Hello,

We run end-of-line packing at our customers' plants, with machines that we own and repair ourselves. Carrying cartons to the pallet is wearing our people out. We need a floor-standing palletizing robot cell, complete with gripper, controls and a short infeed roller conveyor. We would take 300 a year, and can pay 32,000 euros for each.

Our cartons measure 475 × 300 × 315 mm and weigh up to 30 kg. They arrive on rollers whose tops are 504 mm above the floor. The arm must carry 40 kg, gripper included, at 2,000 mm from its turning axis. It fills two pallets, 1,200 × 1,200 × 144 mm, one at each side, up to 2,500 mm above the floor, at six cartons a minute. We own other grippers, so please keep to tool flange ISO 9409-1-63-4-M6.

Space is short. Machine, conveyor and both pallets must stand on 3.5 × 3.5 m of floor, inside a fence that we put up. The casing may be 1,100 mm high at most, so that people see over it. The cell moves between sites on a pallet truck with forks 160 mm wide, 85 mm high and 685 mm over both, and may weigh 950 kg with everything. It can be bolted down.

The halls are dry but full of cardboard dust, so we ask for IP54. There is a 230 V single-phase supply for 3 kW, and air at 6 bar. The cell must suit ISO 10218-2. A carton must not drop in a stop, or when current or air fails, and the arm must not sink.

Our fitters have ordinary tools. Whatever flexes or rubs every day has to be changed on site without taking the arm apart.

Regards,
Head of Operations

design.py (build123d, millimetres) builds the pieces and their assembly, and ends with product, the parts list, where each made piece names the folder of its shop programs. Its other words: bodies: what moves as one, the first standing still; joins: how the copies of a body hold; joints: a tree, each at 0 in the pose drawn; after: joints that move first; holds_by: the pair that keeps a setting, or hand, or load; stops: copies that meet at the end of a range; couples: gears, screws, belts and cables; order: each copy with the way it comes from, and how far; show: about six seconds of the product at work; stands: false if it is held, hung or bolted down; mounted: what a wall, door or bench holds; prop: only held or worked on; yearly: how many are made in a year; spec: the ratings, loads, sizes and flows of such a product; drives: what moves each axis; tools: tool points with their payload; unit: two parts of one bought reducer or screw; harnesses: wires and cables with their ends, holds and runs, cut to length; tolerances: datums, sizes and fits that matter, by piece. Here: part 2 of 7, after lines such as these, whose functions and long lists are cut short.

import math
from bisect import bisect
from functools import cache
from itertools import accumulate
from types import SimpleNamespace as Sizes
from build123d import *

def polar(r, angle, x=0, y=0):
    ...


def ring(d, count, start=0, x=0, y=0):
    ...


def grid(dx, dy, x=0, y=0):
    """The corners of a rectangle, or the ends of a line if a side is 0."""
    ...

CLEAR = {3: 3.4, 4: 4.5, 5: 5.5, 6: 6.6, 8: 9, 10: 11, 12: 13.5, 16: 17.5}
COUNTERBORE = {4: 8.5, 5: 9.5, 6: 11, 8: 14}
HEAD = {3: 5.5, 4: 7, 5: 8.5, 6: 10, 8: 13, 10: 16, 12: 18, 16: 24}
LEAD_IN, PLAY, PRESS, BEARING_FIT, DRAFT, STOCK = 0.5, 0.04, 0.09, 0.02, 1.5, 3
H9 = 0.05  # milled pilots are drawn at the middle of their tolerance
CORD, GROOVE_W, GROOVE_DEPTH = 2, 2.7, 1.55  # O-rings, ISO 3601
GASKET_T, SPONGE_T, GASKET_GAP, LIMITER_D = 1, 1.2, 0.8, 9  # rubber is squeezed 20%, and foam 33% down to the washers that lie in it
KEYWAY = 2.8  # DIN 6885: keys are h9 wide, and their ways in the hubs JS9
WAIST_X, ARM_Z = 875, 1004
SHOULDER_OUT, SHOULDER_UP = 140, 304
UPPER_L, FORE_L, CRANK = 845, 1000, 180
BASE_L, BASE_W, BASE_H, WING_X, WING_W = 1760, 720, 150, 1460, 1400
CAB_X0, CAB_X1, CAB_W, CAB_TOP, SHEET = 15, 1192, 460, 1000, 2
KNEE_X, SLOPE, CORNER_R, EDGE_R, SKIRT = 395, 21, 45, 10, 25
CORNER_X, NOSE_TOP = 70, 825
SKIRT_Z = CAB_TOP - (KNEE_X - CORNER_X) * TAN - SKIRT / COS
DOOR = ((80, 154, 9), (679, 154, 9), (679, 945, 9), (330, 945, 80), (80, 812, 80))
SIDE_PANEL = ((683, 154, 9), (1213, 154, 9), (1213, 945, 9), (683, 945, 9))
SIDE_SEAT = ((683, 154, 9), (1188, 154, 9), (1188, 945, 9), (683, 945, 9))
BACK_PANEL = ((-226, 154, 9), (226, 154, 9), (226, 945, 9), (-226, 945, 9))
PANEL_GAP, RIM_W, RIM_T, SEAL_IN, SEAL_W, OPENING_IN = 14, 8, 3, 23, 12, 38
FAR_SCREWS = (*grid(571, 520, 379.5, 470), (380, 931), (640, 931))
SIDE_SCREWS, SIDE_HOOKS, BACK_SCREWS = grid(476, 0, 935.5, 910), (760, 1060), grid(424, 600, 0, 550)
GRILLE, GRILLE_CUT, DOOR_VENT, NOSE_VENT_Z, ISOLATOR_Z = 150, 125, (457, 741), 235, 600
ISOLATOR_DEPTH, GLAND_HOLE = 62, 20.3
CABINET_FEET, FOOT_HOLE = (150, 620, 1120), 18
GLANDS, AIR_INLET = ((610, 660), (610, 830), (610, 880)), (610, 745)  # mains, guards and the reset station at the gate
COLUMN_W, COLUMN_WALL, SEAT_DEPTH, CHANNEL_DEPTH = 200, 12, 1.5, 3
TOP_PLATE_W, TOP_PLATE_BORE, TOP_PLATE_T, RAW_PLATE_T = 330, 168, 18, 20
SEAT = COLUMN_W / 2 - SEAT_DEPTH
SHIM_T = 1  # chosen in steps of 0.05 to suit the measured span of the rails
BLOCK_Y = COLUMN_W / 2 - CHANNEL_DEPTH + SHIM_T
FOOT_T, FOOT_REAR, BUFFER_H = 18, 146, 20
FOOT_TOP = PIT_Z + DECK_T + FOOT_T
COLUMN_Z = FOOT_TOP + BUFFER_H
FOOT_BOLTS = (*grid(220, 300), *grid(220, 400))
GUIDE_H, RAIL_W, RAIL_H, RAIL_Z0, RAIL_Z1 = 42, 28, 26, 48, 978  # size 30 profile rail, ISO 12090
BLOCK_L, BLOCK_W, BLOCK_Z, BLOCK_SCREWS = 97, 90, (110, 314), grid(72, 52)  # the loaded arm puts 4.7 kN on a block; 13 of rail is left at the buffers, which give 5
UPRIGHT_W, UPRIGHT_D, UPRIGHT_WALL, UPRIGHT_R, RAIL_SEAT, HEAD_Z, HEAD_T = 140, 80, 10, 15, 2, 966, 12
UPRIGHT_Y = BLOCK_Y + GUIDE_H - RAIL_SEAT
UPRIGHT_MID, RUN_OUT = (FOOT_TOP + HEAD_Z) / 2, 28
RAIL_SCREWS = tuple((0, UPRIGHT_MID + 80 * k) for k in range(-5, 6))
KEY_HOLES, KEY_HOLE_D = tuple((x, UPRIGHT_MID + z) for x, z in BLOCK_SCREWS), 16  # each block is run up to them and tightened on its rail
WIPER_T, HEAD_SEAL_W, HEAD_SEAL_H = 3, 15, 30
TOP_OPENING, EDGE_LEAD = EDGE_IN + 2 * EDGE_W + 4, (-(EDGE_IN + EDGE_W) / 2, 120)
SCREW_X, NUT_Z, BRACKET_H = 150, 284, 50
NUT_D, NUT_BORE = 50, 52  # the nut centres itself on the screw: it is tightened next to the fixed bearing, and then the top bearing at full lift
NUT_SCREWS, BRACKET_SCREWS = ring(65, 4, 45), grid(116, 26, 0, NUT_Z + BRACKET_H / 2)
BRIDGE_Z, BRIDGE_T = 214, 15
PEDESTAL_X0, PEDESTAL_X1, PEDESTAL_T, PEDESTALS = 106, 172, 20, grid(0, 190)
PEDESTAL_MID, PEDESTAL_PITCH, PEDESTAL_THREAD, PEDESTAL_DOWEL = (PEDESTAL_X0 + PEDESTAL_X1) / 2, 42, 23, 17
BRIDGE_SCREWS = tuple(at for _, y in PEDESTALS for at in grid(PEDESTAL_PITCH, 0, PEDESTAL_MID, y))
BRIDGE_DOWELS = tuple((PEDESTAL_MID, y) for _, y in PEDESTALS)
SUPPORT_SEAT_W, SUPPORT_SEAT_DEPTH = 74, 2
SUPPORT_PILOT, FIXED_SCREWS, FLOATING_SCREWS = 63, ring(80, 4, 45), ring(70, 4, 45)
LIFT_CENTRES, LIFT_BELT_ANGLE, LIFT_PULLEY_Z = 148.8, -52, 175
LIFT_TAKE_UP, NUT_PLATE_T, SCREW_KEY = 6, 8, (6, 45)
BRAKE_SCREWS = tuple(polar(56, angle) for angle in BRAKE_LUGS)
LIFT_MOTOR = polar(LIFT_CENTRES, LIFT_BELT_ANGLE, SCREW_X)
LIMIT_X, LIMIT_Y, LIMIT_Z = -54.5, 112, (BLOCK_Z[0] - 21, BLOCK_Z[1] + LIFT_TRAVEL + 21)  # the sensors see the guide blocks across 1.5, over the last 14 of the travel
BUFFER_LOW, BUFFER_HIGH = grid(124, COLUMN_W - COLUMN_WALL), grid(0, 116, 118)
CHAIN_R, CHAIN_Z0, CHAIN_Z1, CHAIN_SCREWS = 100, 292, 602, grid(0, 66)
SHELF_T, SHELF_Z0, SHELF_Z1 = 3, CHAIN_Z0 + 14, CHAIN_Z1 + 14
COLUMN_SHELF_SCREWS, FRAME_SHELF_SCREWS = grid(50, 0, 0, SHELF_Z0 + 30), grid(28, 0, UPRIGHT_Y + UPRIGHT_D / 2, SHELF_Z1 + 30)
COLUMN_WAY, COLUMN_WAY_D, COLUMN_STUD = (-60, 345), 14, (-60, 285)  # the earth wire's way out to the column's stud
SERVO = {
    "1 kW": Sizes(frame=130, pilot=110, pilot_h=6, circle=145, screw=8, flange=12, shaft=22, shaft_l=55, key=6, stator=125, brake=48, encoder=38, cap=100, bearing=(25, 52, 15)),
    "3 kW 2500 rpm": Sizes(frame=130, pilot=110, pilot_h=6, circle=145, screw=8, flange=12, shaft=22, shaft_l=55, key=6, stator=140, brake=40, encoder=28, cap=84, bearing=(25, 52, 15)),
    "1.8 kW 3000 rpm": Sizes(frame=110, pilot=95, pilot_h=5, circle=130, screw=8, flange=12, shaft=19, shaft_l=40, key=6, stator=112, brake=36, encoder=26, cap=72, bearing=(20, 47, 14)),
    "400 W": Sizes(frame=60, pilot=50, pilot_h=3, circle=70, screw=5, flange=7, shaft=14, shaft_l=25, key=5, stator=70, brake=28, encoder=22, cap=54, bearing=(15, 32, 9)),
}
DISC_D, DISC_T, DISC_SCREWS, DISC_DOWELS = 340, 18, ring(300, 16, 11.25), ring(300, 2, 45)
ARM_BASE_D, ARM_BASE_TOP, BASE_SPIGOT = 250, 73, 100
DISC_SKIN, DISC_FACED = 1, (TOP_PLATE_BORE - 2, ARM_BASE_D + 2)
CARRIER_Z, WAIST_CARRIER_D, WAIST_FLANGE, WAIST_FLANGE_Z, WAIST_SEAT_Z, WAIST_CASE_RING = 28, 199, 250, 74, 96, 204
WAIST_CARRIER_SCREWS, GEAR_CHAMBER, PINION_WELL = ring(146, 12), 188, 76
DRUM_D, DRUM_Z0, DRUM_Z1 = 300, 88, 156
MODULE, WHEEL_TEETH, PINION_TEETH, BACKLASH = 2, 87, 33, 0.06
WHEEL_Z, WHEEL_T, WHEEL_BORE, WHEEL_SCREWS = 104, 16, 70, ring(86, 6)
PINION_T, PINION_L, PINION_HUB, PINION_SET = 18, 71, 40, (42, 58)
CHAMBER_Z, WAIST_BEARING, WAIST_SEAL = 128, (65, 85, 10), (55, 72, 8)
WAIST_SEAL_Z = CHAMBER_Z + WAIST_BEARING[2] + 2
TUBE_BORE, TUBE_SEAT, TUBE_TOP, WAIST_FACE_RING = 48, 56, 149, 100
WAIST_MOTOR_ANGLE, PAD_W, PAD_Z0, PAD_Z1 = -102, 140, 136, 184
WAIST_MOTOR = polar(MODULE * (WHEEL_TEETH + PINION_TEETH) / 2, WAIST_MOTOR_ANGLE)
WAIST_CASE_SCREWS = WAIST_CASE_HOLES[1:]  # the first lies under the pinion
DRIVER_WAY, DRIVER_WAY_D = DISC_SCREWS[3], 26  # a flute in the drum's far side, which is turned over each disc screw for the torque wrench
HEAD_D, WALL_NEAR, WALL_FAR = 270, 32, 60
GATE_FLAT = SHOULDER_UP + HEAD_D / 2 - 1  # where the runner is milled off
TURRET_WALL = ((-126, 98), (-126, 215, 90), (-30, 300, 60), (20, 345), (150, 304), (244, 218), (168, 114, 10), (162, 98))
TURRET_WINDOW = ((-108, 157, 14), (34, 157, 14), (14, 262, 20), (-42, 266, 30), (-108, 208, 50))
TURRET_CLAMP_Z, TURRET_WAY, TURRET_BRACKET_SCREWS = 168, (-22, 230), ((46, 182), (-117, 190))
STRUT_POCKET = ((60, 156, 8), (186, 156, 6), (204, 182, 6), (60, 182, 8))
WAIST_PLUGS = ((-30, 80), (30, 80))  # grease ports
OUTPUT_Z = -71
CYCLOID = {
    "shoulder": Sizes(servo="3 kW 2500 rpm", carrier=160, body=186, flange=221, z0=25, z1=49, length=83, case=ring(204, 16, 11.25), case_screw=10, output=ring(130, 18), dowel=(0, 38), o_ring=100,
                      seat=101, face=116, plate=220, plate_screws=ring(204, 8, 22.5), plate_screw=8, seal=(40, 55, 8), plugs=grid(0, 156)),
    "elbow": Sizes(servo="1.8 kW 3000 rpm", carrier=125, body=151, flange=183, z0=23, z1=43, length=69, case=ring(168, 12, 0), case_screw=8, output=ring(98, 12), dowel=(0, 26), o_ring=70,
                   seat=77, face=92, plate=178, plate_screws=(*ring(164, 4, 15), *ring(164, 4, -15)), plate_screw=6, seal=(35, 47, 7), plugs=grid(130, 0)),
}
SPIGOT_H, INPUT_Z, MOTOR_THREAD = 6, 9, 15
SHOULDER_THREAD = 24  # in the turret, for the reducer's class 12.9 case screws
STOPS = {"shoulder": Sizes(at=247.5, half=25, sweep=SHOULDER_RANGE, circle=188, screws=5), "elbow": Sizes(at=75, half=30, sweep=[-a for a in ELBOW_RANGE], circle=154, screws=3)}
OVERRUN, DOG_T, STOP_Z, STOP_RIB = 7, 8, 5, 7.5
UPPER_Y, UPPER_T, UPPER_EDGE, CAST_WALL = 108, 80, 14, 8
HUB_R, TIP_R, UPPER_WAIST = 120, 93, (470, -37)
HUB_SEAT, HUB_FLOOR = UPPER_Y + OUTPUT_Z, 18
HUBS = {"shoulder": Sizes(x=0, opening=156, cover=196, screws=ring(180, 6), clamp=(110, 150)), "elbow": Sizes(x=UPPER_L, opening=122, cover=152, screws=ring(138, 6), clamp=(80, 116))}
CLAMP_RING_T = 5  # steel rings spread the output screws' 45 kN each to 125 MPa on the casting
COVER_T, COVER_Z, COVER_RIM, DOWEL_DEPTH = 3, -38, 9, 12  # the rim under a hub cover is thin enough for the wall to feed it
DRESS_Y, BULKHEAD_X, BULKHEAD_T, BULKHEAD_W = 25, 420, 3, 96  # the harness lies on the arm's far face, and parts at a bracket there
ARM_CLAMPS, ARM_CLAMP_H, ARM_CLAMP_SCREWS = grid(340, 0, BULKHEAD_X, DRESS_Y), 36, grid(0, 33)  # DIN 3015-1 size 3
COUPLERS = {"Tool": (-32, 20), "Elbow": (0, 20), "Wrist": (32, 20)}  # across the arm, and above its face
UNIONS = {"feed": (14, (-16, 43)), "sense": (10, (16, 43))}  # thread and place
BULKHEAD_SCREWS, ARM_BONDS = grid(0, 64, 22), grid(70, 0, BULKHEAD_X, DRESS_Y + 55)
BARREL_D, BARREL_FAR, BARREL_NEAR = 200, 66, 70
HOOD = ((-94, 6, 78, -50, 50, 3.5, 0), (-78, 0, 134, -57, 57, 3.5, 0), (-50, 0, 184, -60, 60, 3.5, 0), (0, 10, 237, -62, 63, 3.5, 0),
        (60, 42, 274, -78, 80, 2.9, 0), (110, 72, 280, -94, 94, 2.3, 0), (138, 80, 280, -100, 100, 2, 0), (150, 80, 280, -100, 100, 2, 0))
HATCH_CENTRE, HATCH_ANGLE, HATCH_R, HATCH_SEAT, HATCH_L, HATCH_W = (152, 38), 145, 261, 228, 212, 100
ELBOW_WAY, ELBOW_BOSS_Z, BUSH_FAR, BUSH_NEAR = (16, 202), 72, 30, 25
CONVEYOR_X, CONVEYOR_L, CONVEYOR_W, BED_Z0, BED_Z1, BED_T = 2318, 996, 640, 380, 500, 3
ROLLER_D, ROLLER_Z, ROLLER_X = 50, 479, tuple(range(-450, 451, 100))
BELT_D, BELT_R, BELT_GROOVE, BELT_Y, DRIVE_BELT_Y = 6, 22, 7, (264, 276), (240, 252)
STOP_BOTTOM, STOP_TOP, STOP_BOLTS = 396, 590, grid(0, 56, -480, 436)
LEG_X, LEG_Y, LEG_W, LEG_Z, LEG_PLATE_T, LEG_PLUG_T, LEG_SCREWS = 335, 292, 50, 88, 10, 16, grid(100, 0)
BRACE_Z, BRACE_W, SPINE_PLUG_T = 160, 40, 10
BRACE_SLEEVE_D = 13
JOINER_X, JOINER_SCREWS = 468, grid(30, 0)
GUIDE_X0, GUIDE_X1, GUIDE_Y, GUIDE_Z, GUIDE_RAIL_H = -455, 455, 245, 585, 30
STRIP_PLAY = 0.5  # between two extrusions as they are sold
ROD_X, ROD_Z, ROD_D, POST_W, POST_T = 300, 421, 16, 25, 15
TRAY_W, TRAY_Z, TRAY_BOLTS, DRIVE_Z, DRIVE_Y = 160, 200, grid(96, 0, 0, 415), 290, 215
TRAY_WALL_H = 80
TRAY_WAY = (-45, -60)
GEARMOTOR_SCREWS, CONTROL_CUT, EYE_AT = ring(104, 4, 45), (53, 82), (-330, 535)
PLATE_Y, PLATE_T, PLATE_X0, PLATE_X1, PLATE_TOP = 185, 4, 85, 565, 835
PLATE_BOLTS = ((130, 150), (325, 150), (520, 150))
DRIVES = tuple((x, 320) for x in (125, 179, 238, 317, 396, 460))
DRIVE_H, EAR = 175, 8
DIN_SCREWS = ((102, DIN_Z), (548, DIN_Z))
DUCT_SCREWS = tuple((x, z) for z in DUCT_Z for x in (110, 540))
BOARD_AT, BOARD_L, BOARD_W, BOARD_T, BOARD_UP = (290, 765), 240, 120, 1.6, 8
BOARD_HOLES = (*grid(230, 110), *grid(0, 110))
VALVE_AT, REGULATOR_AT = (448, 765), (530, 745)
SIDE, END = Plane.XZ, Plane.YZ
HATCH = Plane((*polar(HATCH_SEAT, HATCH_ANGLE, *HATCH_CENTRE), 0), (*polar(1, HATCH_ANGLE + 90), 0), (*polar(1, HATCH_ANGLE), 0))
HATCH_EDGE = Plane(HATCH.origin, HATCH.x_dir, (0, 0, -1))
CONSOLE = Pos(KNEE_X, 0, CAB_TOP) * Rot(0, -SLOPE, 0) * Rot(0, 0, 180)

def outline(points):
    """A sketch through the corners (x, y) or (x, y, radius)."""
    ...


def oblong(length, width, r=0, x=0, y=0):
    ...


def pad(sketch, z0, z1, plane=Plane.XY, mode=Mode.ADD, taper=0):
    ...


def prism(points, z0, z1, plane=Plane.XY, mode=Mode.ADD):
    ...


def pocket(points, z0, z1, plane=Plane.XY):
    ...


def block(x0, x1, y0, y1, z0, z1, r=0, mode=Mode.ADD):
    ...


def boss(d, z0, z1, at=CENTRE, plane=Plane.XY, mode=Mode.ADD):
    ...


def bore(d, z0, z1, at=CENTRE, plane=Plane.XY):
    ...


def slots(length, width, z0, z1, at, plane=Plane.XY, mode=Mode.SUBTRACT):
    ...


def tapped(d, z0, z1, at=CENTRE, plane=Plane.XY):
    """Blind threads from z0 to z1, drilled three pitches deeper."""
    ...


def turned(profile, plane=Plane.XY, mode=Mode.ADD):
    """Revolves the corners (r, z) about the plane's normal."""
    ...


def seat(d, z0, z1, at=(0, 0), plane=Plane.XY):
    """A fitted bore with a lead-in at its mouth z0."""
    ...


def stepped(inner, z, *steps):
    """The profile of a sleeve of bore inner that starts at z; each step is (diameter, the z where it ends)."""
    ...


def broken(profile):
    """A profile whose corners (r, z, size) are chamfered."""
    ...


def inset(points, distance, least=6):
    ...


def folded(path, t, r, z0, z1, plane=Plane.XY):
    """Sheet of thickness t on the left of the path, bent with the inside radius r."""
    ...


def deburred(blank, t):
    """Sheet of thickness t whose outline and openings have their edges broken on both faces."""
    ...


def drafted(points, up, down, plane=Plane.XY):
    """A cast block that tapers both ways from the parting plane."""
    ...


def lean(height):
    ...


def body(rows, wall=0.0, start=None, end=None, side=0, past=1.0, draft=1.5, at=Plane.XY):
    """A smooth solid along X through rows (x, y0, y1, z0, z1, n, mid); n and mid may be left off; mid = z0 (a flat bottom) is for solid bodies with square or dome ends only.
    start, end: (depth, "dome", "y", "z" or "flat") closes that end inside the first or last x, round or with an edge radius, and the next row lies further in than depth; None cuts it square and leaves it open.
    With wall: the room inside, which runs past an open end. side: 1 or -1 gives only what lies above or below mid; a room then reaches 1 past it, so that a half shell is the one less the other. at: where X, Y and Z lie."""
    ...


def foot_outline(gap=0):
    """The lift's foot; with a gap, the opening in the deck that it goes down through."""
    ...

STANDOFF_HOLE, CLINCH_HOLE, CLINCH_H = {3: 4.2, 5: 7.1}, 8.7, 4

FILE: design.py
def make_far_corner():
    w, wall = CAB_W / 2, 5
    axis = (CAB_X0 + CORNER_R, w - CORNER_R)

    def shoulder(less, z0):
        with BuildPart() as solid:
            prism([(CAB_X0 + less, 0), (KNEE_X, 0), (KNEE_X, w - less), (CAB_X0 + less, w - less, CORNER_R - less)], z0, CAB_TOP + 10)
            split(bisect_by=Plane(CONSOLE).offset(-less), keep=Keep.BOTTOM)
            fillet([e for e in solid.faces().sort_by(Axis.Z)[-1].edges() if e.center().Y > 1 and e.center().X < KNEE_X - 1], EDGE_R - less)
        return solid.part

    with BuildPart() as part:
        add(shoulder(0, NOSE_TOP + 0.1))
        prism([(0, NOSE_TOP), (CORNER_X - 0.1, NOSE_TOP), (CORNER_X - 0.1, SKIRT_Z), polar(60, 90 + SLOPE, CORNER_X - 0.1, SKIRT_Z), (0, CAB_TOP)], -axis[1] - 0.1, -w, SIDE, Mode.INTERSECT)
        add(shoulder(wall, NOSE_TOP - 20), mode=Mode.SUBTRACT)
        # Glue tongue, raked so that it goes in square to the console
        outer, inner = (outline([(CAB_X0 + less, 0), (CORNER_X - 1, 0), (CORNER_X - 1, w - less), (CAB_X0 + less, w - less, CORNER_R - less)]) for less in (SHEET + 0.1, wall + 3))
        extrude(Plane.XY.offset(NOSE_TOP + 4) * (outer - inner), -20, dir=Plane(CONSOLE).z_dir)
        block(0, KNEE_X, 0, axis[1] + 0.1, BASE_H, CAB_TOP, mode=Mode.SUBTRACT)
    return part.part


def make_near_corner():
    with BuildPart() as part:
        mirror(make_far_corner(), about=SIDE)
    return part.part


def make_skin(shape, screws=(), vent=None, glands=()):
    with BuildPart() as part:
        prism(shape, 0, SHEET)
        if screws:
            bore(CLEAR[5], 0, SHEET, screws)
        if vent:
            pocket(oblong(GRILLE_CUT, GRILLE_CUT, 2, *vent), 0, SHEET)
        if glands:
            bore(GLAND_HOLE, 0, SHEET, glands)
    return part.part


def door_blank():
    return make_skin(DOOR, vent=DOOR_VENT)


def make_door():
    return deburred(door_blank(), SHEET)


def far_panel_blank():
    return make_skin(DOOR, FAR_SCREWS, glands=(*GLANDS, AIR_INLET))


def make_far_panel():
    return deburred(far_panel_blank(), SHEET)


def side_panel_blank():
    return make_skin(SIDE_PANEL)


def make_side_panel():
    return deburred(side_panel_blank(), SHEET)


def make_panel_hook():
    """Hangs over the sill of the frame's opening, and keeps the panel's foot on its seal."""
    sill, inside = SIDE_SEAT[0][1] + OPENING_IN, CAB_W / 2 - SHEET
    with BuildPart() as part:
        folded([(inside, sill - 10), (inside, sill + 3), (inside + SHEET + PANEL_GAP, sill + 3), (inside + SHEET + PANEL_GAP, sill + 28)], SHEET, SHEET, -20, 20, END)
    return part.part


def back_panel_blank():
    return make_skin(BACK_PANEL, BACK_SCREWS)


def make_back_panel():
    return deburred(back_panel_blank(), SHEET)


RIM_JOINT = 1


def make_rim(shape):
    middle = (shape[0][0] + shape[1][0]) / 2
    with BuildPart() as part:
        prism(shape, 0, RIM_W)
        pocket(inset(shape, RIM_T), 0, RIM_W)
        pocket(oblong(RIM_JOINT, 4 * RIM_T, 0, middle, shape[0][1]), 0, RIM_W)
    return part.part


def make_door_rim():
    return make_rim(DOOR)


def make_side_rim():
    return make_rim(SIDE_PANEL)


def make_back_rim():
    return make_rim(BACK_PANEL)


FOOT_LEG, FOOT_L, FOOT_WALL = 30, 50, 3


def make_cabinet_foot():
    with BuildPart() as part:
        prism([(0, 0), (FOOT_LEG, 0), (FOOT_LEG, FOOT_WALL), (FOOT_WALL, FOOT_WALL), (FOOT_WALL, FOOT_LEG), (0, FOOT_LEG)], -FOOT_L / 2, FOOT_L / 2, END)
        bore(CLEAR[8], 0, FOOT_WALL, [(0, FOOT_HOLE)])
    return part.part


def device_screws():
    return [(x, z + way * (height / 2 + EAR)) for (x, z), height in [*((at, DRIVE_H) for at in DRIVES), (VALVE_AT, 80), (REGULATOR_AT, 80)] for way in (-1, 1)]


def board_posts():
    return [(BOARD_AT[0] + x, BOARD_AT[1] + y) for x, y in BOARD_HOLES]


def make_mounting_plate():
    back = PLATE_Y + PLATE_T
    with BuildPart() as part:
        folded([(back - 62, BASE_H), (back, BASE_H), (back, BASE_H + 70)], PLATE_T, PLATE_T, PLATE_X0 + 10, PLATE_X1 - 10, END)
        folded([(PLATE_X0, back + 24), (PLATE_X0, PLATE_Y), (PLATE_X1, PLATE_Y), (PLATE_X1, back + 24)], PLATE_T, PLATE_T, BASE_H + 50, PLATE_TOP)
        bore(CLEAR[8], BASE_H, BASE_H + PLATE_T, PLATE_BOLTS)
        bore(4, -PLATE_Y, -back, [*device_screws(), *DIN_SCREWS, *DUCT_SCREWS], SIDE)
        bore(STANDOFF_HOLE[3], -PLATE_Y, -back, board_posts(), SIDE)
    return part.part


def make_io_board():
    with BuildPart() as part:
        prism(oblong(BOARD_L, BOARD_W), 0, BOARD_T)
        bore(3.2, 0, BOARD_T, BOARD_HOLES)
    return part.part


# Lift

def lift_foot_blank(t):
    with BuildPart() as part:
        prism(foot_outline(), FOOT_T - t, FOOT_T)
    return part.part


def make_lift_foot():
    """Faced underneath after welding, square to the rail seats."""
    with BuildPart() as part:
        add(lift_foot_blank(FOOT_T))
        bore(CLEAR[16], 0, FOOT_T, FOOT_BOLTS)
        bore(6, 0, FOOT_T, BUFFER_LOW)
    return part.part


def drive_pedestal_blank(stock=0):
    top, knee = BRIDGE_Z + stock, BASE_H + 5
    with BuildPart() as part:
        prism([(PEDESTAL_X0, FOOT_TOP), (FOOT_REAR, FOOT_TOP), (FOOT_REAR, knee, 10), (PEDESTAL_X1, knee + PEDESTAL_X1 - FOOT_REAR, 10), (PEDESTAL_X1, top), (PEDESTAL_X0, top)],
              -PEDESTAL_T / 2, PEDESTAL_T / 2, SIDE)
    return part.part


def make_drive_pedestal():
    """Welded on the lift's foot, clear of the deck; its top and holes are cut with the rail seats, so that screw and guides have one datum."""
    with BuildPart() as part:
        add(drive_pedestal_blank())
        tapped(10, BRIDGE_Z, BRIDGE_Z - PEDESTAL_THREAD, grid(PEDESTAL_PITCH, 0, PEDESTAL_MID))
        bore(8, BRIDGE_Z, BRIDGE_Z - PEDESTAL_DOWEL, [(PEDESTAL_MID, 0)])
    return part.part


def box_tube(width, depth, wall, z0, z1, r=0):
    r = r or 2 * wall
    prism(oblong(width, depth, r), z0, z1)
    pocket(oblong(width - 2 * wall, depth - 2 * wall, r - wall), z0, z1)


def make_lift_upright():
    """The seats and shoulders of both rails are milled in one set-up of the welded frame; the cutter runs out at each end."""
    face = -UPRIGHT_D / 2
    with BuildPart() as part:
        box_tube(UPRIGHT_W, UPRIGHT_D, UPRIGHT_WALL, FOOT_TOP, HEAD_Z, UPRIGHT_R)
        block(-RAIL_W / 2, UPRIGHT_W / 2, face, face + RAIL_SEAT, FOOT_TOP, HEAD_Z, mode=Mode.SUBTRACT)
        for z in (FOOT_TOP, HEAD_Z - RUN_OUT):
            block(-UPRIGHT_W / 2, UPRIGHT_W / 2, face, face + RAIL_SEAT + 1, z, z + RUN_OUT, mode=Mode.SUBTRACT)
        bore(8, 0, UPRIGHT_D, RAIL_SCREWS, SIDE)
        bore(KEY_HOLE_D, -UPRIGHT_D, UPRIGHT_D, KEY_HOLES, SIDE)
        bore(6, 0, -UPRIGHT_W, [(y - UPRIGHT_Y - UPRIGHT_D / 2, z) for y, z in FRAME_SHELF_SCREWS], END)
    return part.part


SUPPORT_SEAT = oblong(SUPPORT_SEAT_W + 30, SUPPORT_SEAT_W, 11, SCREW_X + 15)  # runs out at the rear edge, where the bearing slides in


def lift_head_blank():
    half = [(-202, 202), (-90, 224), (90, 224), (202, 202)]
    with BuildPart() as part:
        prism(half + [(x, -y) for x, y in half[::-1]], 0, HEAD_T)
        pocket(oblong(COLUMN_W + 8, COLUMN_W + 8, 16), 0, HEAD_T)
        pocket(oblong(100, 2 * (BLOCK_Y + GUIDE_H) + 1, 3), 0, HEAD_T)
        bore(6, 0, HEAD_T, BUFFER_HIGH)
        bore(12, 0, HEAD_T, [EDGE_LEAD])
    return part.part


def make_lift_head():
    """Ties the uprights together, and shuts the cabinet's opening while the lift is up; the top bearing's seat and holes are cut with the rail seats."""
    with BuildPart() as part:
        add(lift_head_blank())
        pocket(SUPPORT_SEAT, 0, SUPPORT_SEAT_DEPTH)
        bore(6, 0, HEAD_T, FLOATING_SCREWS, Plane((SCREW_X, 0, 0)))
    return part.part


def make_column_wiper():
    """One half; it lies against the column."""
    with BuildPart() as part:
        block(0, TOP_PLATE_W / 2, -TOP_PLATE_W / 2, TOP_PLATE_W / 2, 0, WIPER_T)
        pocket(oblong(COLUMN_W, COLUMN_W, 2 * COLUMN_WALL), 0, WIPER_T)
    return part.part


def make_block_shim():
    with BuildPart() as part:
        prism(oblong(BLOCK_W - 2, 70, 3), 0, SHIM_T)
        bore(CLEAR[8], 0, SHIM_T, BLOCK_SCREWS)
    return part.part


def make_limit_tab():
    with BuildPart() as part:
        prism([(LIMIT_Y - 10, -11, 4), (UPRIGHT_Y, -11), (UPRIGHT_Y, 11), (LIMIT_Y - 10, 11, 4)], 0, 3)
        bore(12.5, 0, 3, [(LIMIT_Y, 0)])
    return part.part


NOTCH_W, NOTCH_TOP, NOTCH_R, CHANNEL_W, CHANNEL_R = 80, COLUMN_Z + 175, 6, BLOCK_W + 2, 10
CHANNELS = {-1: (CHANNEL_W - BLOCK_W) / 2, 1: 0}  # their middles: the far blocks are set against one shoulder, the near ones follow their rail
CHANNEL_TOP, BRACKET_SEAT = BLOCK_Z[1] + 56, (NUT_Z - 5, NUT_Z + BRACKET_H + 5)


def make_column():
    with BuildPart() as part:
        box_tube(COLUMN_W, COLUMN_W, COLUMN_WALL, COLUMN_Z, ARM_Z - TOP_PLATE_T)
        for side, x in CHANNELS.items():
            pocket(oblong(CHANNEL_W, 2 * (CHANNEL_TOP - COLUMN_Z), CHANNEL_R, x, COLUMN_Z), side * COLUMN_W / 2, side * (COLUMN_W / 2 - CHANNEL_DEPTH), SIDE)
        slots(2 * SEAT_DEPTH, COLUMN_W, *BRACKET_SEAT, [(COLUMN_W / 2, 0)])
        bore(8, -COLUMN_W, COLUMN_W, [(x, z + dz) for z in BLOCK_Z for x, dz in BLOCK_SCREWS], SIDE)
        bore(10, 0, COLUMN_W, BRACKET_SCREWS, END)
        bore(CLEAR[6], 0, -COLUMN_W, COLUMN_SHELF_SCREWS, END)
        bore(COLUMN_WAY_D, 0, -COLUMN_W, [COLUMN_WAY], END)
        pocket(oblong(NOTCH_W, 2 * (NOTCH_TOP - COLUMN_Z), NOTCH_R, 0, COLUMN_Z), 0, -COLUMN_W, END)
    return part.part


def column_top_blank(t):
    with BuildPart() as part:
        prism(oblong(TOP_PLATE_W, TOP_PLATE_W, 6), 0, t)
        bore(TOP_PLATE_BORE, 0, t)
    return part.part


def make_column_top():
    """Faced square to the guides after welding, and left bare under the disc."""
    with BuildPart() as part:
        add(column_top_blank(TOP_PLATE_T))
        bore(12, 0, TOP_PLATE_T, DISC_SCREWS)
        bore(10, 0, TOP_PLATE_T, DISC_DOWELS)
    return part.part


def nut_bracket_outline():
    half = [(SEAT, 72), (SEAT + 25, 72), (SEAT + 25, 40, 10.5), (SCREW_X + 38, 40, 12)]
    return half + [(p[0], -p[1], *p[2:]) for p in half[::-1]]


def make_nut_bracket():
    with BuildPart() as part:
        prism(nut_bracket_outline(), NUT_Z, NUT_Z + BRACKET_H)
        seat(NUT_BORE, NUT_Z, NUT_Z + BRACKET_H, (SCREW_X, 0))
        tapped(8, NUT_Z, NUT_Z + 20, NUT_SCREWS, Plane((SCREW_X, 0, 0)))
        bore(CLEAR[10], SEAT, SCREW_X, BRACKET_SCREWS, END)
    return part.part


def take_up_slot(width, at):
    """The lift motor slides along its belt to tension it."""
    return Pos(*at) * SlotOverall(width + LIFT_TAKE_UP, width, LIFT_BELT_ANGLE)


PILOT_SLOT = take_up_slot(SERVO["1 kW"].pilot + 1, LIFT_MOTOR)
MOTOR_SLOTS = [take_up_slot(CLEAR[8], at) for at in ring(SERVO["1 kW"].circle, 4, 45, *LIFT_MOTOR)]


def drive_bridge_blank():
    with BuildPart() as part:
        prism([(PEDESTAL_X0, 110, 6), (PEDESTAL_X0, -140, 10), (170, -188, 10), (310, -188, 10), (310, 0, 10), (210, 110, 10)], 0, BRIDGE_T)
        seat(SUPPORT_PILOT, BRIDGE_T, 0, (SCREW_X, 0))
        bore(8, 0, BRIDGE_T, [(SCREW_X + x, y) for x, y in FIXED_SCREWS])
        bore(CLEAR[10], 0, BRIDGE_T, BRIDGE_SCREWS)
        bore(CLEAR[6], 0, BRIDGE_T, [(SCREW_X + x, y) for x, y in BRAKE_SCREWS])
        pad(PILOT_SLOT, 0, BRIDGE_T, mode=Mode.SUBTRACT)
    return part.part


def make_drive_bridge():
    with BuildPart() as part:
        add(drive_bridge_blank())
        bore(8, 0, BRIDGE_T, BRIDGE_DOWELS)
        for slot in MOTOR_SLOTS:
            pad(slot, 0, BRIDGE_T, mode=Mode.SUBTRACT)
    return part.part


def make_motor_nut_plate():
    m = SERVO["1 kW"]
    with BuildPart() as part:
        prism(oblong(m.frame - 4, m.frame - 4, 10), 0, NUT_PLATE_T)
        bore(80, 0, NUT_PLATE_T)
        bore(m.screw, 0, NUT_PLATE_T, ring(m.circle, 4, 45))
    return part.part


def make_column_shelf():
    wall = COLUMN_WALL - COLUMN_W / 2
    with BuildPart() as part:
        folded([(wall, SHELF_Z0 + 45), (wall, SHELF_Z0), (35, SHELF_Z0)], SHELF_T, SHELF_T, -45, 45, SIDE)
        bore(36, SHELF_Z0, SHELF_Z0 + SHELF_T)
        bore(CLEAR[5], SHELF_Z0, SHELF_Z0 + SHELF_T, CHAIN_SCREWS)
        bore(CLINCH_HOLE, wall, wall + SHELF_T, COLUMN_SHELF_SCREWS, END)
    return part.part


def make_frame_shelf():
    wall, x, y = -UPRIGHT_W / 2, -2 * CHAIN_R, UPRIGHT_Y + UPRIGHT_D / 2
    with BuildPart() as part:
        folded([(x - 35, SHELF_Z1), (wall, SHELF_Z1), (wall, SHELF_Z1 + 45)], SHELF_T, SHELF_T, 45, -y - 26, SIDE)
        prism([(x - 35, -45, 8), (x + 35, -45, 8), (x + 35, 70, 20), (wall - 30, y - 26, 10), (wall, y - 26), (wall, y + 26), (wall - 70, y + 26, 20), (x - 35, 70, 20)], SHELF_Z1, SHELF_Z1 + 45, mode=Mode.INTERSECT)
        bore(36, SHELF_Z1, SHELF_Z1 + SHELF_T, [(x, 0)])
        bore(CLEAR[5], SHELF_Z1, SHELF_Z1 + SHELF_T, CHAIN_SCREWS, Plane((x, 0, 0)))
        bore(CLEAR[6], wall, wall - SHELF_T, FRAME_SHELF_SCREWS, END)
    return part.part


# Conveyor

def conveyor_side_blank():
    y = CONVEYOR_W / 2
    with BuildPart() as part:
        folded([(y - 55, BED_Z0), (y, BED_Z0), (y, BED_Z1), (y - 20, BED_Z1)], BED_T, BED_T, -CONVEYOR_L / 2, CONVEYOR_L / 2, END)
        bore(CLEAR[8], -y, BED_T - y, [*((x, ROLLER_Z) for x in ROLLER_X), *grid(2 * ROD_X, 0, 0, ROD_Z), *TRAY_BOLTS, *STOP_BOLTS, *((-x, z) for x, z in STOP_BOLTS)], SIDE)
        bore(CLEAR[8], BED_Z0, BED_Z0 + BED_T, [(end * at + x, LEG_Y) for end in (-1, 1) for at, screws in ((LEG_X, LEG_SCREWS), (JOINER_X, JOINER_SCREWS)) for x, _ in screws])
    return part.part


def make_conveyor_side():
    return deburred(conveyor_side_blank(), BED_T)


def make_end_stop():
    x, y = -CONVEYOR_L / 2 - 2 * BED_T, CONVEYOR_W / 2 + BED_T
    with BuildPart() as part:
        folded([(x + 38, y), (x, y), (x, -y), (x + 38, -y)], BED_T, BED_T, STOP_BOTTOM, STOP_TOP)
        bore(CLEAR[8], -y, y, STOP_BOLTS, SIDE)
    return part.part


def drive_tray_blank():
    y, top = CONVEYOR_W / 2 + BED_T, TRAY_BOLTS[0][1] + 20
    with BuildPart() as part:
        folded([(-y, top), (-y, TRAY_Z), (y, TRAY_Z), (y, top)], BED_T, BED_T, -TRAY_W / 2, TRAY_W / 2, END)
        bore(CLEAR[8], -y, y, TRAY_BOLTS, SIDE)
        pocket(oblong(*CONTROL_CUT, 1.5, 0, DRIVE_Z), 0, y, SIDE)
        bore(26, TRAY_Z, TRAY_Z + BED_T, [TRAY_WAY])
    return part.part


def make_drive_tray():
    return deburred(drive_tray_blank(), BED_T)


def make_tray_wall():
    with BuildPart() as part:
        prism([(-CONVEYOR_W / 2, 0, BED_T + 0.5), (CONVEYOR_W / 2, 0, BED_T + 0.5), (CONVEYOR_W / 2, TRAY_WALL_H), (-CONVEYOR_W / 2, TRAY_WALL_H)], -BED_T / 2, BED_T / 2)
    return part.part


def make_joiner_plate():
    """In the open end of the side, under the end stop, where a further length of conveyor may be bolted on."""
    with BuildPart() as part:
        prism(oblong(70, 42, 4), 0, LEG_PLATE_T)
        bore(8, 0, LEG_PLATE_T, JOINER_SCREWS)
    return part.part


def make_gearmotor_bracket():
    with BuildPart() as part:
        prism([(-60, TRAY_Z + BED_T - DRIVE_Z), (60, TRAY_Z + BED_T - DRIVE_Z), (50, 50, 8), (-50, 50, 8)], 0, 6)
        bore(36, 0, 6)
        bore(CLEAR[6], 0, 6, GEARMOTOR_SCREWS)
    return part.part


PULLEY_BORE, PULLEY_L, PULLEY_Y, PULLEY_SET = 15, 35, DRIVE_Y + 9, 6
PULLEY_GROOVES = [y - PULLEY_Y for y in DRIVE_BELT_Y]


def drive_pulley_profile():
    return broken([(PULLEY_BORE / 2, 0, LEAD_IN), (ROLLER_D / 2, 0, LEAD_IN), (ROLLER_D / 2, PULLEY_L, LEAD_IN), (PULLEY_BORE / 2, PULLEY_L)])


def make_drive_pulley():
    with BuildPart() as part:
        turned(drive_pulley_profile())
        for z in PULLEY_GROOVES:
            belt_groove(z)
        bore(5, 0, ROLLER_D, [(0, PULLEY_SET)], END)
    return part.part


def belt_groove(z):
    turned(stepped(2 * BELT_R - BELT_D, z - BELT_GROOVE / 2, (ROLLER_D + 2, z + BELT_GROOVE / 2)), mode=Mode.SUBTRACT)


LEG_L, CROSS_L, SPINE_L, TUBE_WALL = BED_Z0 - LEG_PLATE_T - LEG_Z - LEG_PLUG_T, 2 * LEG_Y - LEG_W, 2 * (LEG_X - SPINE_PLUG_T) - BRACE_W, 2.5


def make_leg():
    with BuildPart() as part:
        box_tube(LEG_W, LEG_W, TUBE_WALL, 0, LEG_L)
    return part.part


def make_cross_brace():
    with BuildPart() as part:
        box_tube(BRACE_W, LEG_W, TUBE_WALL, -CROSS_L / 2, CROSS_L / 2)
        bore(BRACE_SLEEVE_D, -BRACE_W, BRACE_W, plane=END)
    return part.part


def make_brace_sleeve():
    """Welded through the brace, so that the spine's bolt doesn't crush it."""
    with BuildPart() as part:
        turned(stepped(CLEAR[8], -BRACE_W / 2, (BRACE_SLEEVE_D, BRACE_W / 2)))
    return part.part


def make_spine():
    with BuildPart() as part:
        box_tube(BRACE_W, BRACE_W, TUBE_WALL, -SPINE_L / 2, SPINE_L / 2)
    return part.part


def make_spine_plug():
    with BuildPart() as part:
        prism(oblong(BRACE_W, BRACE_W, 5), 0, SPINE_PLUG_T)
        bore(8, 0, SPINE_PLUG_T)
    return part.part


def make_leg_plate():
    with BuildPart() as part:
        prism(oblong(124, LEG_W, 4), 0, LEG_PLATE_T)
        bore(8, 0, LEG_PLATE_T, LEG_SCREWS)
    return part.part


def make_leg_plug():
    with BuildPart() as part:
        prism(oblong(LEG_W, LEG_W, 5), 0, LEG_PLUG_T)
        bore(16, 0, LEG_PLUG_T)
    return part.part


def make_cross_rod():
    half = CONVEYOR_W / 2 - BED_T
    with BuildPart() as part:
        boss(ROD_D, -half, half)
        for end in (1, -1):
            tapped(8, end * half, end * (half - 16))
    return part.part


def make_guide_post():
    with BuildPart() as part:
        block(-POST_W / 2, POST_W / 2, ROD_Z - 18, GUIDE_Z + 12, 0, POST_T)
        bore(ROD_D + 0.2, 0, POST_T, [(0, ROD_Z)])
        bore(CLEAR[6], 0, POST_T, [(0, GUIDE_Z)])
        bore(6, -ROD_Z, 18 - ROD_Z, [(0, POST_T / 2)], SIDE)
    return part.part


def side_guide_section():
    """A channel whose lips hold the clamp nuts, with a wear strip slid over its face."""
    half = [(0, 3.3), (0, 12), (-8, 12), (-8, GUIDE_RAIL_H / 2), (-14, GUIDE_RAIL_H / 2)]
    return half + [(y, -z) for y, z in half[::-1]] + [(-3, -3.3), (-3, -9), (-11, -9), (-11, 9), (-3, 9), (-3, 3.3)]


def wear_strip_section():
    inside = (GUIDE_RAIL_H + STRIP_PLAY) / 2
    half = [(-17, 18), (-5.5, 18), (-5.5, 12.5), (-7.8, 12.5), (-7.8, inside), (-14, inside)]
    return half + [(y, -z) for y, z in half[::-1]]


def make_side_guide():
    with BuildPart() as part:
        prism(side_guide_section(), GUIDE_X0, GUIDE_X1, END)
    return part.part


def make_wear_strip():
    with BuildPart() as part:
        prism(wear_strip_section(), GUIDE_X0 + 0.2, GUIDE_X1 - 0.2, END)
    return part.part


def make_eye_tab():
    with BuildPart() as part:
        prism([(-18, BED_Z1 - EYE_AT[1]), (18, BED_Z1 - EYE_AT[1]), (18, 18, 6), (-18, 18, 6)], 0, 3)
        bore(18.5, 0, 3)
    return part.part


# Waist

def mounting_disc_blank():
    z0, z1 = -DISC_SKIN, DISC_T + DISC_SKIN
    with BuildPart() as part:
        boss(DISC_D, z0, z1)
        bore(BASE_SPIGOT, z0, z1)
    return part.part


def make_mounting_disc():
    """Faced where it lies on the column, and where the arm base lies on it."""
    z0, z1 = -DISC_SKIN, DISC_T + DISC_SKIN
    with BuildPart() as part:
        add(mounting_disc_blank())
        turned(stepped(DISC_FACED[0], z0, (DISC_D, 0)), mode=Mode.SUBTRACT)
        chamfer(part.edges().filter_by(GeomType.CIRCLE).group_by(SortBy.RADIUS)[-1], LEAD_IN)
        bore(DISC_FACED[1], DISC_T, z1)
        seat(BASE_SPIGOT, DISC_T, 0)
        bore(CLEAR[12], z0, z1, [*DISC_SCREWS, *WAIST_CARRIER_SCREWS])
        bore(10, z0, z1, DISC_DOWELS)
    return part.part


def arm_base_profile():
    r, spigot = ARM_BASE_D / 2, (BASE_SPIGOT - PLAY) / 2
    return broken([(TUBE_SEAT / 2, DISC_T - 4, LEAD_IN), (spigot, DISC_T - 4, LEAD_IN), (spigot, DISC_T), (r, DISC_T, 1), (r, ARM_BASE_TOP, 1), (r - 10, ARM_BASE_TOP, 1),
                   (r - 10, CARRIER_Z + 4), (WAIST_CARRIER_D / 2, CARRIER_Z + 4, LEAD_IN), (WAIST_CARRIER_D / 2, CARRIER_Z), (TUBE_SEAT / 2, CARRIER_Z, LEAD_IN)])


def make_arm_base():
    with BuildPart() as part:
        turned(arm_base_profile())
        bore(CLEAR[12], DISC_T, CARRIER_Z, WAIST_CARRIER_SCREWS)
    return part.part


def cable_tube_profile():
    r, press, land, z = TUBE_BORE / 2, (TUBE_SEAT + PRESS) / 2, WAIST_SEAL[0] / 2, DISC_T - 4
    return broken([(r, z - 3, 1), (30, z - 3), (30, z), (press, z), (press, CARRIER_Z - 2), (land, CARRIER_Z), (land, TUBE_TOP, 1), (r, TUBE_TOP, 1)])

def make_cable_tube():
    with BuildPart() as part:
        turned(cable_tube_profile())
    return part.part


def gear_outline(teeth):
    """Involute spur teeth of 20 degrees, with a tooth on +x."""
    pitch, pressure = MODULE * teeth / 2, math.radians(20)
    base, root, tip = pitch * math.cos(pressure), pitch - 1.25 * MODULE, pitch + MODULE

    def half(r):
        roll = math.acos(min(base / r, 1))
        return math.degrees((math.pi * MODULE / 2 - BACKLASH) / (2 * pitch) + math.tan(pressure) - pressure - math.tan(roll) + roll)

    edges, step = [], 360 / teeth
    for k in range(teeth):
        rising, falling = ([polar(r, k * step + way * half(r)) for r in (root, pitch, tip)[::-way]] for way in (-1, 1))
        edges += [Edge.make_three_point_arc(*rising), Edge.make_line(rising[-1], falling[0]), Edge.make_three_point_arc(*falling), Edge.make_line(falling[-1], polar(root, (k + 1) * step - half(root)))]
    return Face(Wire(edges))


def make_waist_wheel():
    with BuildPart() as part:
        pad(gear_outline(WHEEL_TEETH), 0, WHEEL_T)
        seat(WHEEL_BORE, 0, WHEEL_T)
        bore(CLEAR[6], 0, WHEEL_T, WHEEL_SCREWS)
    return part.part


def keyway(m, z0, z1):
    """DIN 6885 keyway on +x."""
    block(0, m.shaft / 2 + KEYWAY, -m.key / 2, m.key / 2, z0, z1, mode=Mode.SUBTRACT)


def make_waist_pinion():
    m = SERVO["1 kW"]
    with BuildPart() as part:
        pad(gear_outline(PINION_TEETH), 0, PINION_T)
        boss(PINION_HUB, PINION_T, PINION_L)
        seat(m.shaft, PINION_L, 0)
        keyway(m, 0, PINION_L)
        bore(4, 0, PINION_HUB, [(0, z) for z in PINION_SET], END)
    return part.part


SHOULDER_PLANE = Plane((SHOULDER_OUT, 0, SHOULDER_UP), (1, 0, 0), (0, -1, 0))


@cache
def turret_skin():
    """Parted on the arm's plane: a drum, an arched wall with the shoulder head, and the waist motor's pad."""
    r, (x, y) = HEAD_D / 2, WAIST_MOTOR
    with BuildPart() as part:
        turned([(0, DRUM_Z0), (DRUM_D / 2, DRUM_Z0), (DRUM_D / 2 - 6, DRUM_Z1 - 10, 12), (0, DRUM_Z1)], Plane.XY.rotated((0, 0, 90)))
        drafted(TURRET_WALL, WALL_NEAR - 2, WALL_FAR - 2, SIDE)
        turned([(0, -WALL_FAR), (r - lean(WALL_FAR), -WALL_FAR, 6), (r, 0), (r - lean(WALL_NEAR), WALL_NEAR, 10), (0, WALL_NEAR)], SHOULDER_PLANE)
        drafted(oblong(PAD_W + 8, PAD_Z1 - PAD_Z0 + 8, 6, x, (PAD_Z0 + PAD_Z1) / 2 + 4), PAD_W / 2 - y, 0, SIDE)
        drafted(oblong(108, 60, 12, x, DRUM_Z0 + 33), 48 - y, 0, SIDE)
    return part.part


def make_turret():
    c, m, (x, y) = CYCLOID["shoulder"], SERVO["1 kW"], WAIST_MOTOR
    with BuildPart() as part:
        add(turret_skin())
        pocket(TURRET_WINDOW, -WALL_FAR - 1, -y - PAD_W / 2, SIDE)
        pocket(oblong(PAD_W + 40, PAD_W + 20, 0, x, y - 10), PAD_Z1, PAD_Z1 + 14)
        pocket(STRUT_POCKET, -WALL_FAR - 1, WALL_NEAR - 14, SIDE)
        bore(DRIVER_WAY_D, DRUM_Z0, DRUM_Z1, [DRIVER_WAY])
        split(bisect_by=Plane.XY.offset(GATE_FLAT), keep=Keep.BOTTOM)
        # Gear chamber
        seat(WAIST_FLANGE + H9, DRUM_Z0, WAIST_SEAT_Z)
        bore(GEAR_CHAMBER, WAIST_SEAT_Z, CHAMBER_Z)
        seat(WAIST_BEARING[1] - BEARING_FIT, CHAMBER_Z, CHAMBER_Z + WAIST_BEARING[2])
        seat(WAIST_SEAL[1], CHAMBER_Z + WAIST_BEARING[2], WAIST_SEAL_Z + WAIST_SEAL[2])
        bore(TUBE_SEAT + 2, CHAMBER_Z, DRUM_Z1 + 8)
        tapped(8, WAIST_SEAT_Z, WAIST_SEAT_Z + 19, WAIST_CASE_SCREWS)
        bore(8, CHAMBER_Z, DRUM_Z1, WAIST_PLUGS)
        # Motor seat
        bore(m.pilot + 2 * GROOVE_W, PAD_Z1, PAD_Z1 - GROOVE_DEPTH, [WAIST_MOTOR])
        seat(m.pilot + H9, PAD_Z1 - GROOVE_DEPTH, PAD_Z1 - m.pilot_h - 1, WAIST_MOTOR)
        bore(PINION_WELL, PAD_Z1, WHEEL_Z - 3, [WAIST_MOTOR])
        tapped(8, PAD_Z1, PAD_Z1 - 16, ring(m.circle, 4, 45, x, y))
        # Shoulder head
        seat(c.flange + 3, -WALL_FAR, OUTPUT_Z + c.z1, plane=SHOULDER_PLANE)
        seat(c.body + H9, OUTPUT_Z + c.z1, WALL_NEAR, plane=SHOULDER_PLANE)
        bore(c.plate + 2, WALL_NEAR, OUTPUT_Z + c.seat, plane=SHOULDER_PLANE)
        seat(c.body + H9, OUTPUT_Z + c.seat, 0, plane=SHOULDER_PLANE)
        tapped(c.case_screw, OUTPUT_Z + c.z1, OUTPUT_Z + c.z1 + SHOULDER_THREAD, c.case, SHOULDER_PLANE)
        tapped(c.plate_screw, OUTPUT_Z + c.seat, OUTPUT_Z + c.seat - 16, c.plate_screws, SHOULDER_PLANE)
        tapped(5, 2 - WALL_FAR, 12 - WALL_FAR, TURRET_BRACKET_SCREWS, SIDE)
    return part.part


def make_turret_bracket():
    y, z = WALL_FAR - 2, TURRET_CLAMP_Z
    with BuildPart() as part:
        folded([(-30, z), (y + SHEET, z), (y + SHEET, z + 20)], SHEET, SHEET, -60, 27, END)
        prism([(-124, z + 8, 4), (54, z + 8, 4), (54, z + 22, 4), (22, z + 44), (4, z + 86, 8), (-50, z + 86, 8), (-124, z + 30, 4)], -y, -y - SHEET, SIDE)
        bore(36, z, z + SHEET)
        bore(26, -y, -y - 6, [TURRET_WAY], SIDE)
        bore(CLEAR[5], -y, -y - 6, TURRET_BRACKET_SCREWS, SIDE)
    return part.part


# Shoulder and elbow

def motor_plate_profile(joint):
    c = CYCLOID[joint]
    m, spigot, low = SERVO[c.servo], (c.body - PLAY) / 2, c.seat - SPIGOT_H
    return broken([(c.seal[1] / 2, low, LEAD_IN), (spigot, low, LEAD_IN), (spigot, c.seat), (c.plate / 2, c.seat, LEAD_IN), (c.plate / 2, c.face, LEAD_IN), (m.pilot / 2, c.face, LEAD_IN),
                   (m.pilot / 2, c.face - m.pilot_h - 1), (c.seal[0] / 2 + 2, c.face - m.pilot_h - 1), (c.seal[0] / 2 + 2, low + c.seal[2]), (c.seal[1] / 2, low + c.seal[2])])


def make_motor_plate(joint):
    c = CYCLOID[joint]
    m = SERVO[c.servo]
    with BuildPart() as part:
        turned(motor_plate_profile(joint))
        turned(oblong(2 * GROOVE_DEPTH, GROOVE_W, 0, c.body / 2, c.seat - SPIGOT_H / 2), mode=Mode.SUBTRACT)
        tapped(m.screw, c.face, c.face - MOTOR_THREAD, ring(m.circle, 4, 45))
        bore(8, c.face, 0, c.plugs)
        bore(CLEAR[c.plate_screw], c.face, 0, c.plate_screws)
        bore(COUNTERBORE[c.plate_screw], c.face, c.face - c.plate_screw, c.plate_screws)
    return part.part


def make_shoulder_motor_plate():
    return make_motor_plate("shoulder")


def make_elbow_motor_plate():
    return make_motor_plate("elbow")


def sector(inner, outer, half, at=0):
    """Part of a ring between two diameters, half degrees to each side of the angle at."""
    with BuildSketch() as sketch:
        with BuildLine():
            short = CenterArc((0, 0), inner / 2, at - half, 2 * half)
            long = CenterArc((0, 0), outer / 2, at - half, 2 * half)
            Line(short @ 0, long @ 0)
            Line(short @ 1, long @ 1)
        make_face()
    return sketch.sketch


def case_screws(joint):
    """The two that hold the stop block, and the others."""
    places = sorted(CYCLOID[joint].case, key=lambda p: round(math.dist(p, polar(100, STOPS[joint].at))))
    return places[:2], places[2:]


def stop_block(joint):
    """Its foot stands on the flange, and a rib over the reducer's body bridges the wells of its screws."""
    c, half = CYCLOID[joint], STOPS[joint].half
    r, well, angles = math.hypot(*c.case[0]), HEAD[c.case_screw] + 3, [way * 180 / len(c.case) for way in (-1, 1)]
    return Sizes(rib=sector(c.carrier + 3, c.flange, half), foot=sector(c.body + 2, c.flange, half), seat=STOP_Z + c.case_screw,
                 screws=[polar(r, a) for a in angles], wells=[Pos(*polar(r + well / 2, a)) * SlotOverall(2 * well, well, a) for a in angles])


def make_stop_block(joint):
    c, s = CYCLOID[joint], stop_block(joint)
    with BuildPart() as part:
        pad(s.foot, STOP_Z, c.z0)
        pad(s.rib, STOP_Z, STOP_Z + STOP_RIB)
        bore(CLEAR[c.case_screw], STOP_Z, c.z0, s.screws)
        for well in s.wells:
            pad(well, STOP_Z, s.seat, mode=Mode.SUBTRACT)
    return part.part


def make_shoulder_stop_block():
    return make_stop_block("shoulder")


def make_elbow_stop_block():
    return make_stop_block("elbow")


def dog_arc(joint):
    """Half the dog's span, and its middle: it fills what the block and the joint's sweep leave of the circle."""
    s = STOPS[joint]
    return 180 - s.half - OVERRUN - abs(s.sweep[1] - s.sweep[0]) / 2, s.at + 180 - sum(s.sweep) / 2


def dog_screws(joint):
    s, (half, at) = STOPS[joint], dog_arc(joint)
    return [polar(s.circle / 2, at + (half - 12) * (2 * k / (s.screws - 1) - 1)) for k in range(s.screws)]


def make_dog(joint):
    c = CYCLOID[joint]
    with BuildPart() as part:
        pad(sector(c.carrier + 3, c.flange - 2, *dog_arc(joint)), 0, DOG_T)
        with Locations(*[(*p, DOG_T) for p in dog_screws(joint)]):
            CounterSinkHole(CLEAR[8] / 2, 8.96, counter_sink_angle=90)
    return part.part


def make_shoulder_dog():
    return make_dog("shoulder")


def make_elbow_dog():
    return make_dog("elbow")


@cache
def upper_arm_skin(wall=0):
    """A straight back and a hollow front edge between two hubs; with a wall, the room inside."""
    big, small, half = HUB_R - wall, TIP_R - wall, UPPER_T / 2 - wall
    back = 90 - math.degrees(math.asin((HUB_R - TIP_R) / UPPER_L))

    def rim(less):
        with BuildSketch() as sketch:
            with BuildLine():
                hub = CenterArc((0, 0), big - less, back, 294 - back)
                tip = CenterArc((UPPER_L, 0), small - less, -108, 108 + back)
                Line(tip @ 1, hub @ 0)
                Spline(hub @ 1, (UPPER_WAIST[0], UPPER_WAIST[1] + wall + less), tip @ 0, tangents=(hub % 1, tip % 0))
            make_face()
        return sketch.sketch

    with BuildPart() as part:
        loft([rim(0), Pos(0, 0, half) * rim(lean(half))], ruled=True)
        fillet(part.faces().sort_by(Axis.Z)[-1].edges(), UPPER_EDGE - wall)
        mirror(about=Plane.XY)
    return part.part


def upper_arm_room(stock=0):
    with BuildPart() as part:
        add(upper_arm_skin(CAST_WALL))
        for hub in HUBS.values():
            r, plane = hub.cover / 2 + 24, Plane((hub.x, 0, 0))
            turned([(0, HUB_FLOOR - 3), (r, HUB_FLOOR - 3), (r + 40, UPPER_T / 2), (0, UPPER_T / 2)], plane, Mode.SUBTRACT)
            turned([(0, COVER_Z + COVER_RIM), (r, COVER_Z + COVER_RIM), (r + 30, -UPPER_T / 2), (0, -UPPER_T / 2)], plane, Mode.SUBTRACT)
            boss(hub.opening - 2 * stock, 0, -UPPER_T / 2, [(hub.x, 0)])
    return part.part


def dress_holes():
    """The threads in the far wall: for the harness clamps, and for the plug bracket and the earth screws."""
    return {6: [(x + u, y + v) for x, y in ARM_CLAMPS for u, v in ARM_CLAMP_SCREWS], 5: [*((BULKHEAD_X + u, DRESS_Y + v) for u, v in BULKHEAD_SCREWS), *ARM_BONDS]}


def make_upper_arm():
    with BuildPart() as part:
        add(upper_arm_skin())
        add(upper_arm_room(), mode=Mode.SUBTRACT)
        for joint, hub in HUBS.items():
            c, plane = CYCLOID[joint], Plane((hub.x, 0, 0))
            seat(c.carrier + H9, UPPER_T / 2, HUB_SEAT, plane=plane)
            bore(hub.opening - 4, 0, HUB_FLOOR, plane=plane)
            bore(CLEAR[10], HUB_FLOOR, HUB_SEAT, c.output, plane)
            bore(10, HUB_SEAT - DOWEL_DEPTH, HUB_SEAT, [c.dowel], plane)
            bore(hub.cover + 2, -UPPER_T, COVER_Z, plane=plane)
            bore(5, COVER_Z, COVER_Z + COVER_RIM, hub.screws, plane)
            tapped(8, UPPER_T / 2, UPPER_T / 2 - 15, dog_screws(joint), plane)
        for d, places in dress_holes().items():
            bore(d, 0, -UPPER_T, places)
    return part.part


def make_clamp_ring(joint):
    inner, outer = HUBS[joint].clamp
    with BuildPart() as part:
        boss(outer, 0, CLAMP_RING_T)
        bore(inner, 0, CLAMP_RING_T)
        bore(CLEAR[10], 0, CLAMP_RING_T, CYCLOID[joint].output)
    return part.part


def make_shoulder_clamp_ring():
    return make_clamp_ring("shoulder")


def make_elbow_clamp_ring():
    return make_clamp_ring("elbow")


def make_plug_bracket():
    half, t = BULKHEAD_W / 2, BULKHEAD_T
    with BuildPart() as part:
        folded([(0, 56), (0, 0), (32, 0)], t, t, -half, half, SIDE)
        prism([(-half, 0), (half, 0), (half, 34, 8), (26, 56, 8), (-26, 56, 8), (-half, 34, 8)], 0, 32, END, Mode.INTERSECT)
        bore(GLAND_HOLE, 0, t, COUPLERS.values(), END)
        for thread, at in UNIONS.values():
            bore(thread + 0.3, 0, t, [at], END)
        bore(CLEAR[5], 0, t, BULKHEAD_SCREWS)
    return part.part


def make_hub_cover(joint):
    hub = HUBS[joint]
    with BuildPart() as part:
        boss(hub.cover, 0, COVER_T)
        bore(CLEAR[5], 0, COVER_T, hub.screws)
    return part.part


def make_hub_gasket(joint):
    hub = HUBS[joint]
    with BuildPart() as part:
        boss(hub.cover, 0, GASKET_T)
        bore(hub.opening, 0, GASKET_T)
        bore(CLEAR[5], 0, GASKET_T, hub.screws)
    return part.part


def make_shoulder_cover():
    return make_hub_cover("shoulder")


def make_elbow_cover():
    return make_hub_cover("elbow")


def make_shoulder_gasket():
    return make_hub_gasket("shoulder")


def make_elbow_gasket():
    return make_hub_gasket("elbow")


@cache
def elbow_skin():
    r = BARREL_D / 2
    with BuildPart() as part:
        add(body(HOOD))
        pocket([(HOOD[0][0] + lean(z) + 0.2, z) for z in (-60, 0, 60)] + [(-r, 60), (-r, -60)], -r, r, SIDE)
        split(bisect_by=HATCH.offset(-2), keep=Keep.BOTTOM)
        turned([(0, -BARREL_FAR), (r - lean(BARREL_FAR), -BARREL_FAR), (r, 0), (r - lean(BARREL_NEAR), BARREL_NEAR, 5), (0, BARREL_NEAR)], Plane.XY.rotated((0, 0, -90)))
        turned([(0, -ELBOW_BOSS_Z), (21, -ELBOW_BOSS_Z, 2), (30, 0), (17, ELBOW_BOSS_Z, 2), (0, ELBOW_BOSS_Z)], Plane((*ELBOW_WAY, 0)))
        drafted(oblong(HATCH_L + 4, 44, 0, 0, STOCK - 22), HATCH_W / 2 + 1, HATCH_W / 2 + 1, HATCH_EDGE)
    return part.part
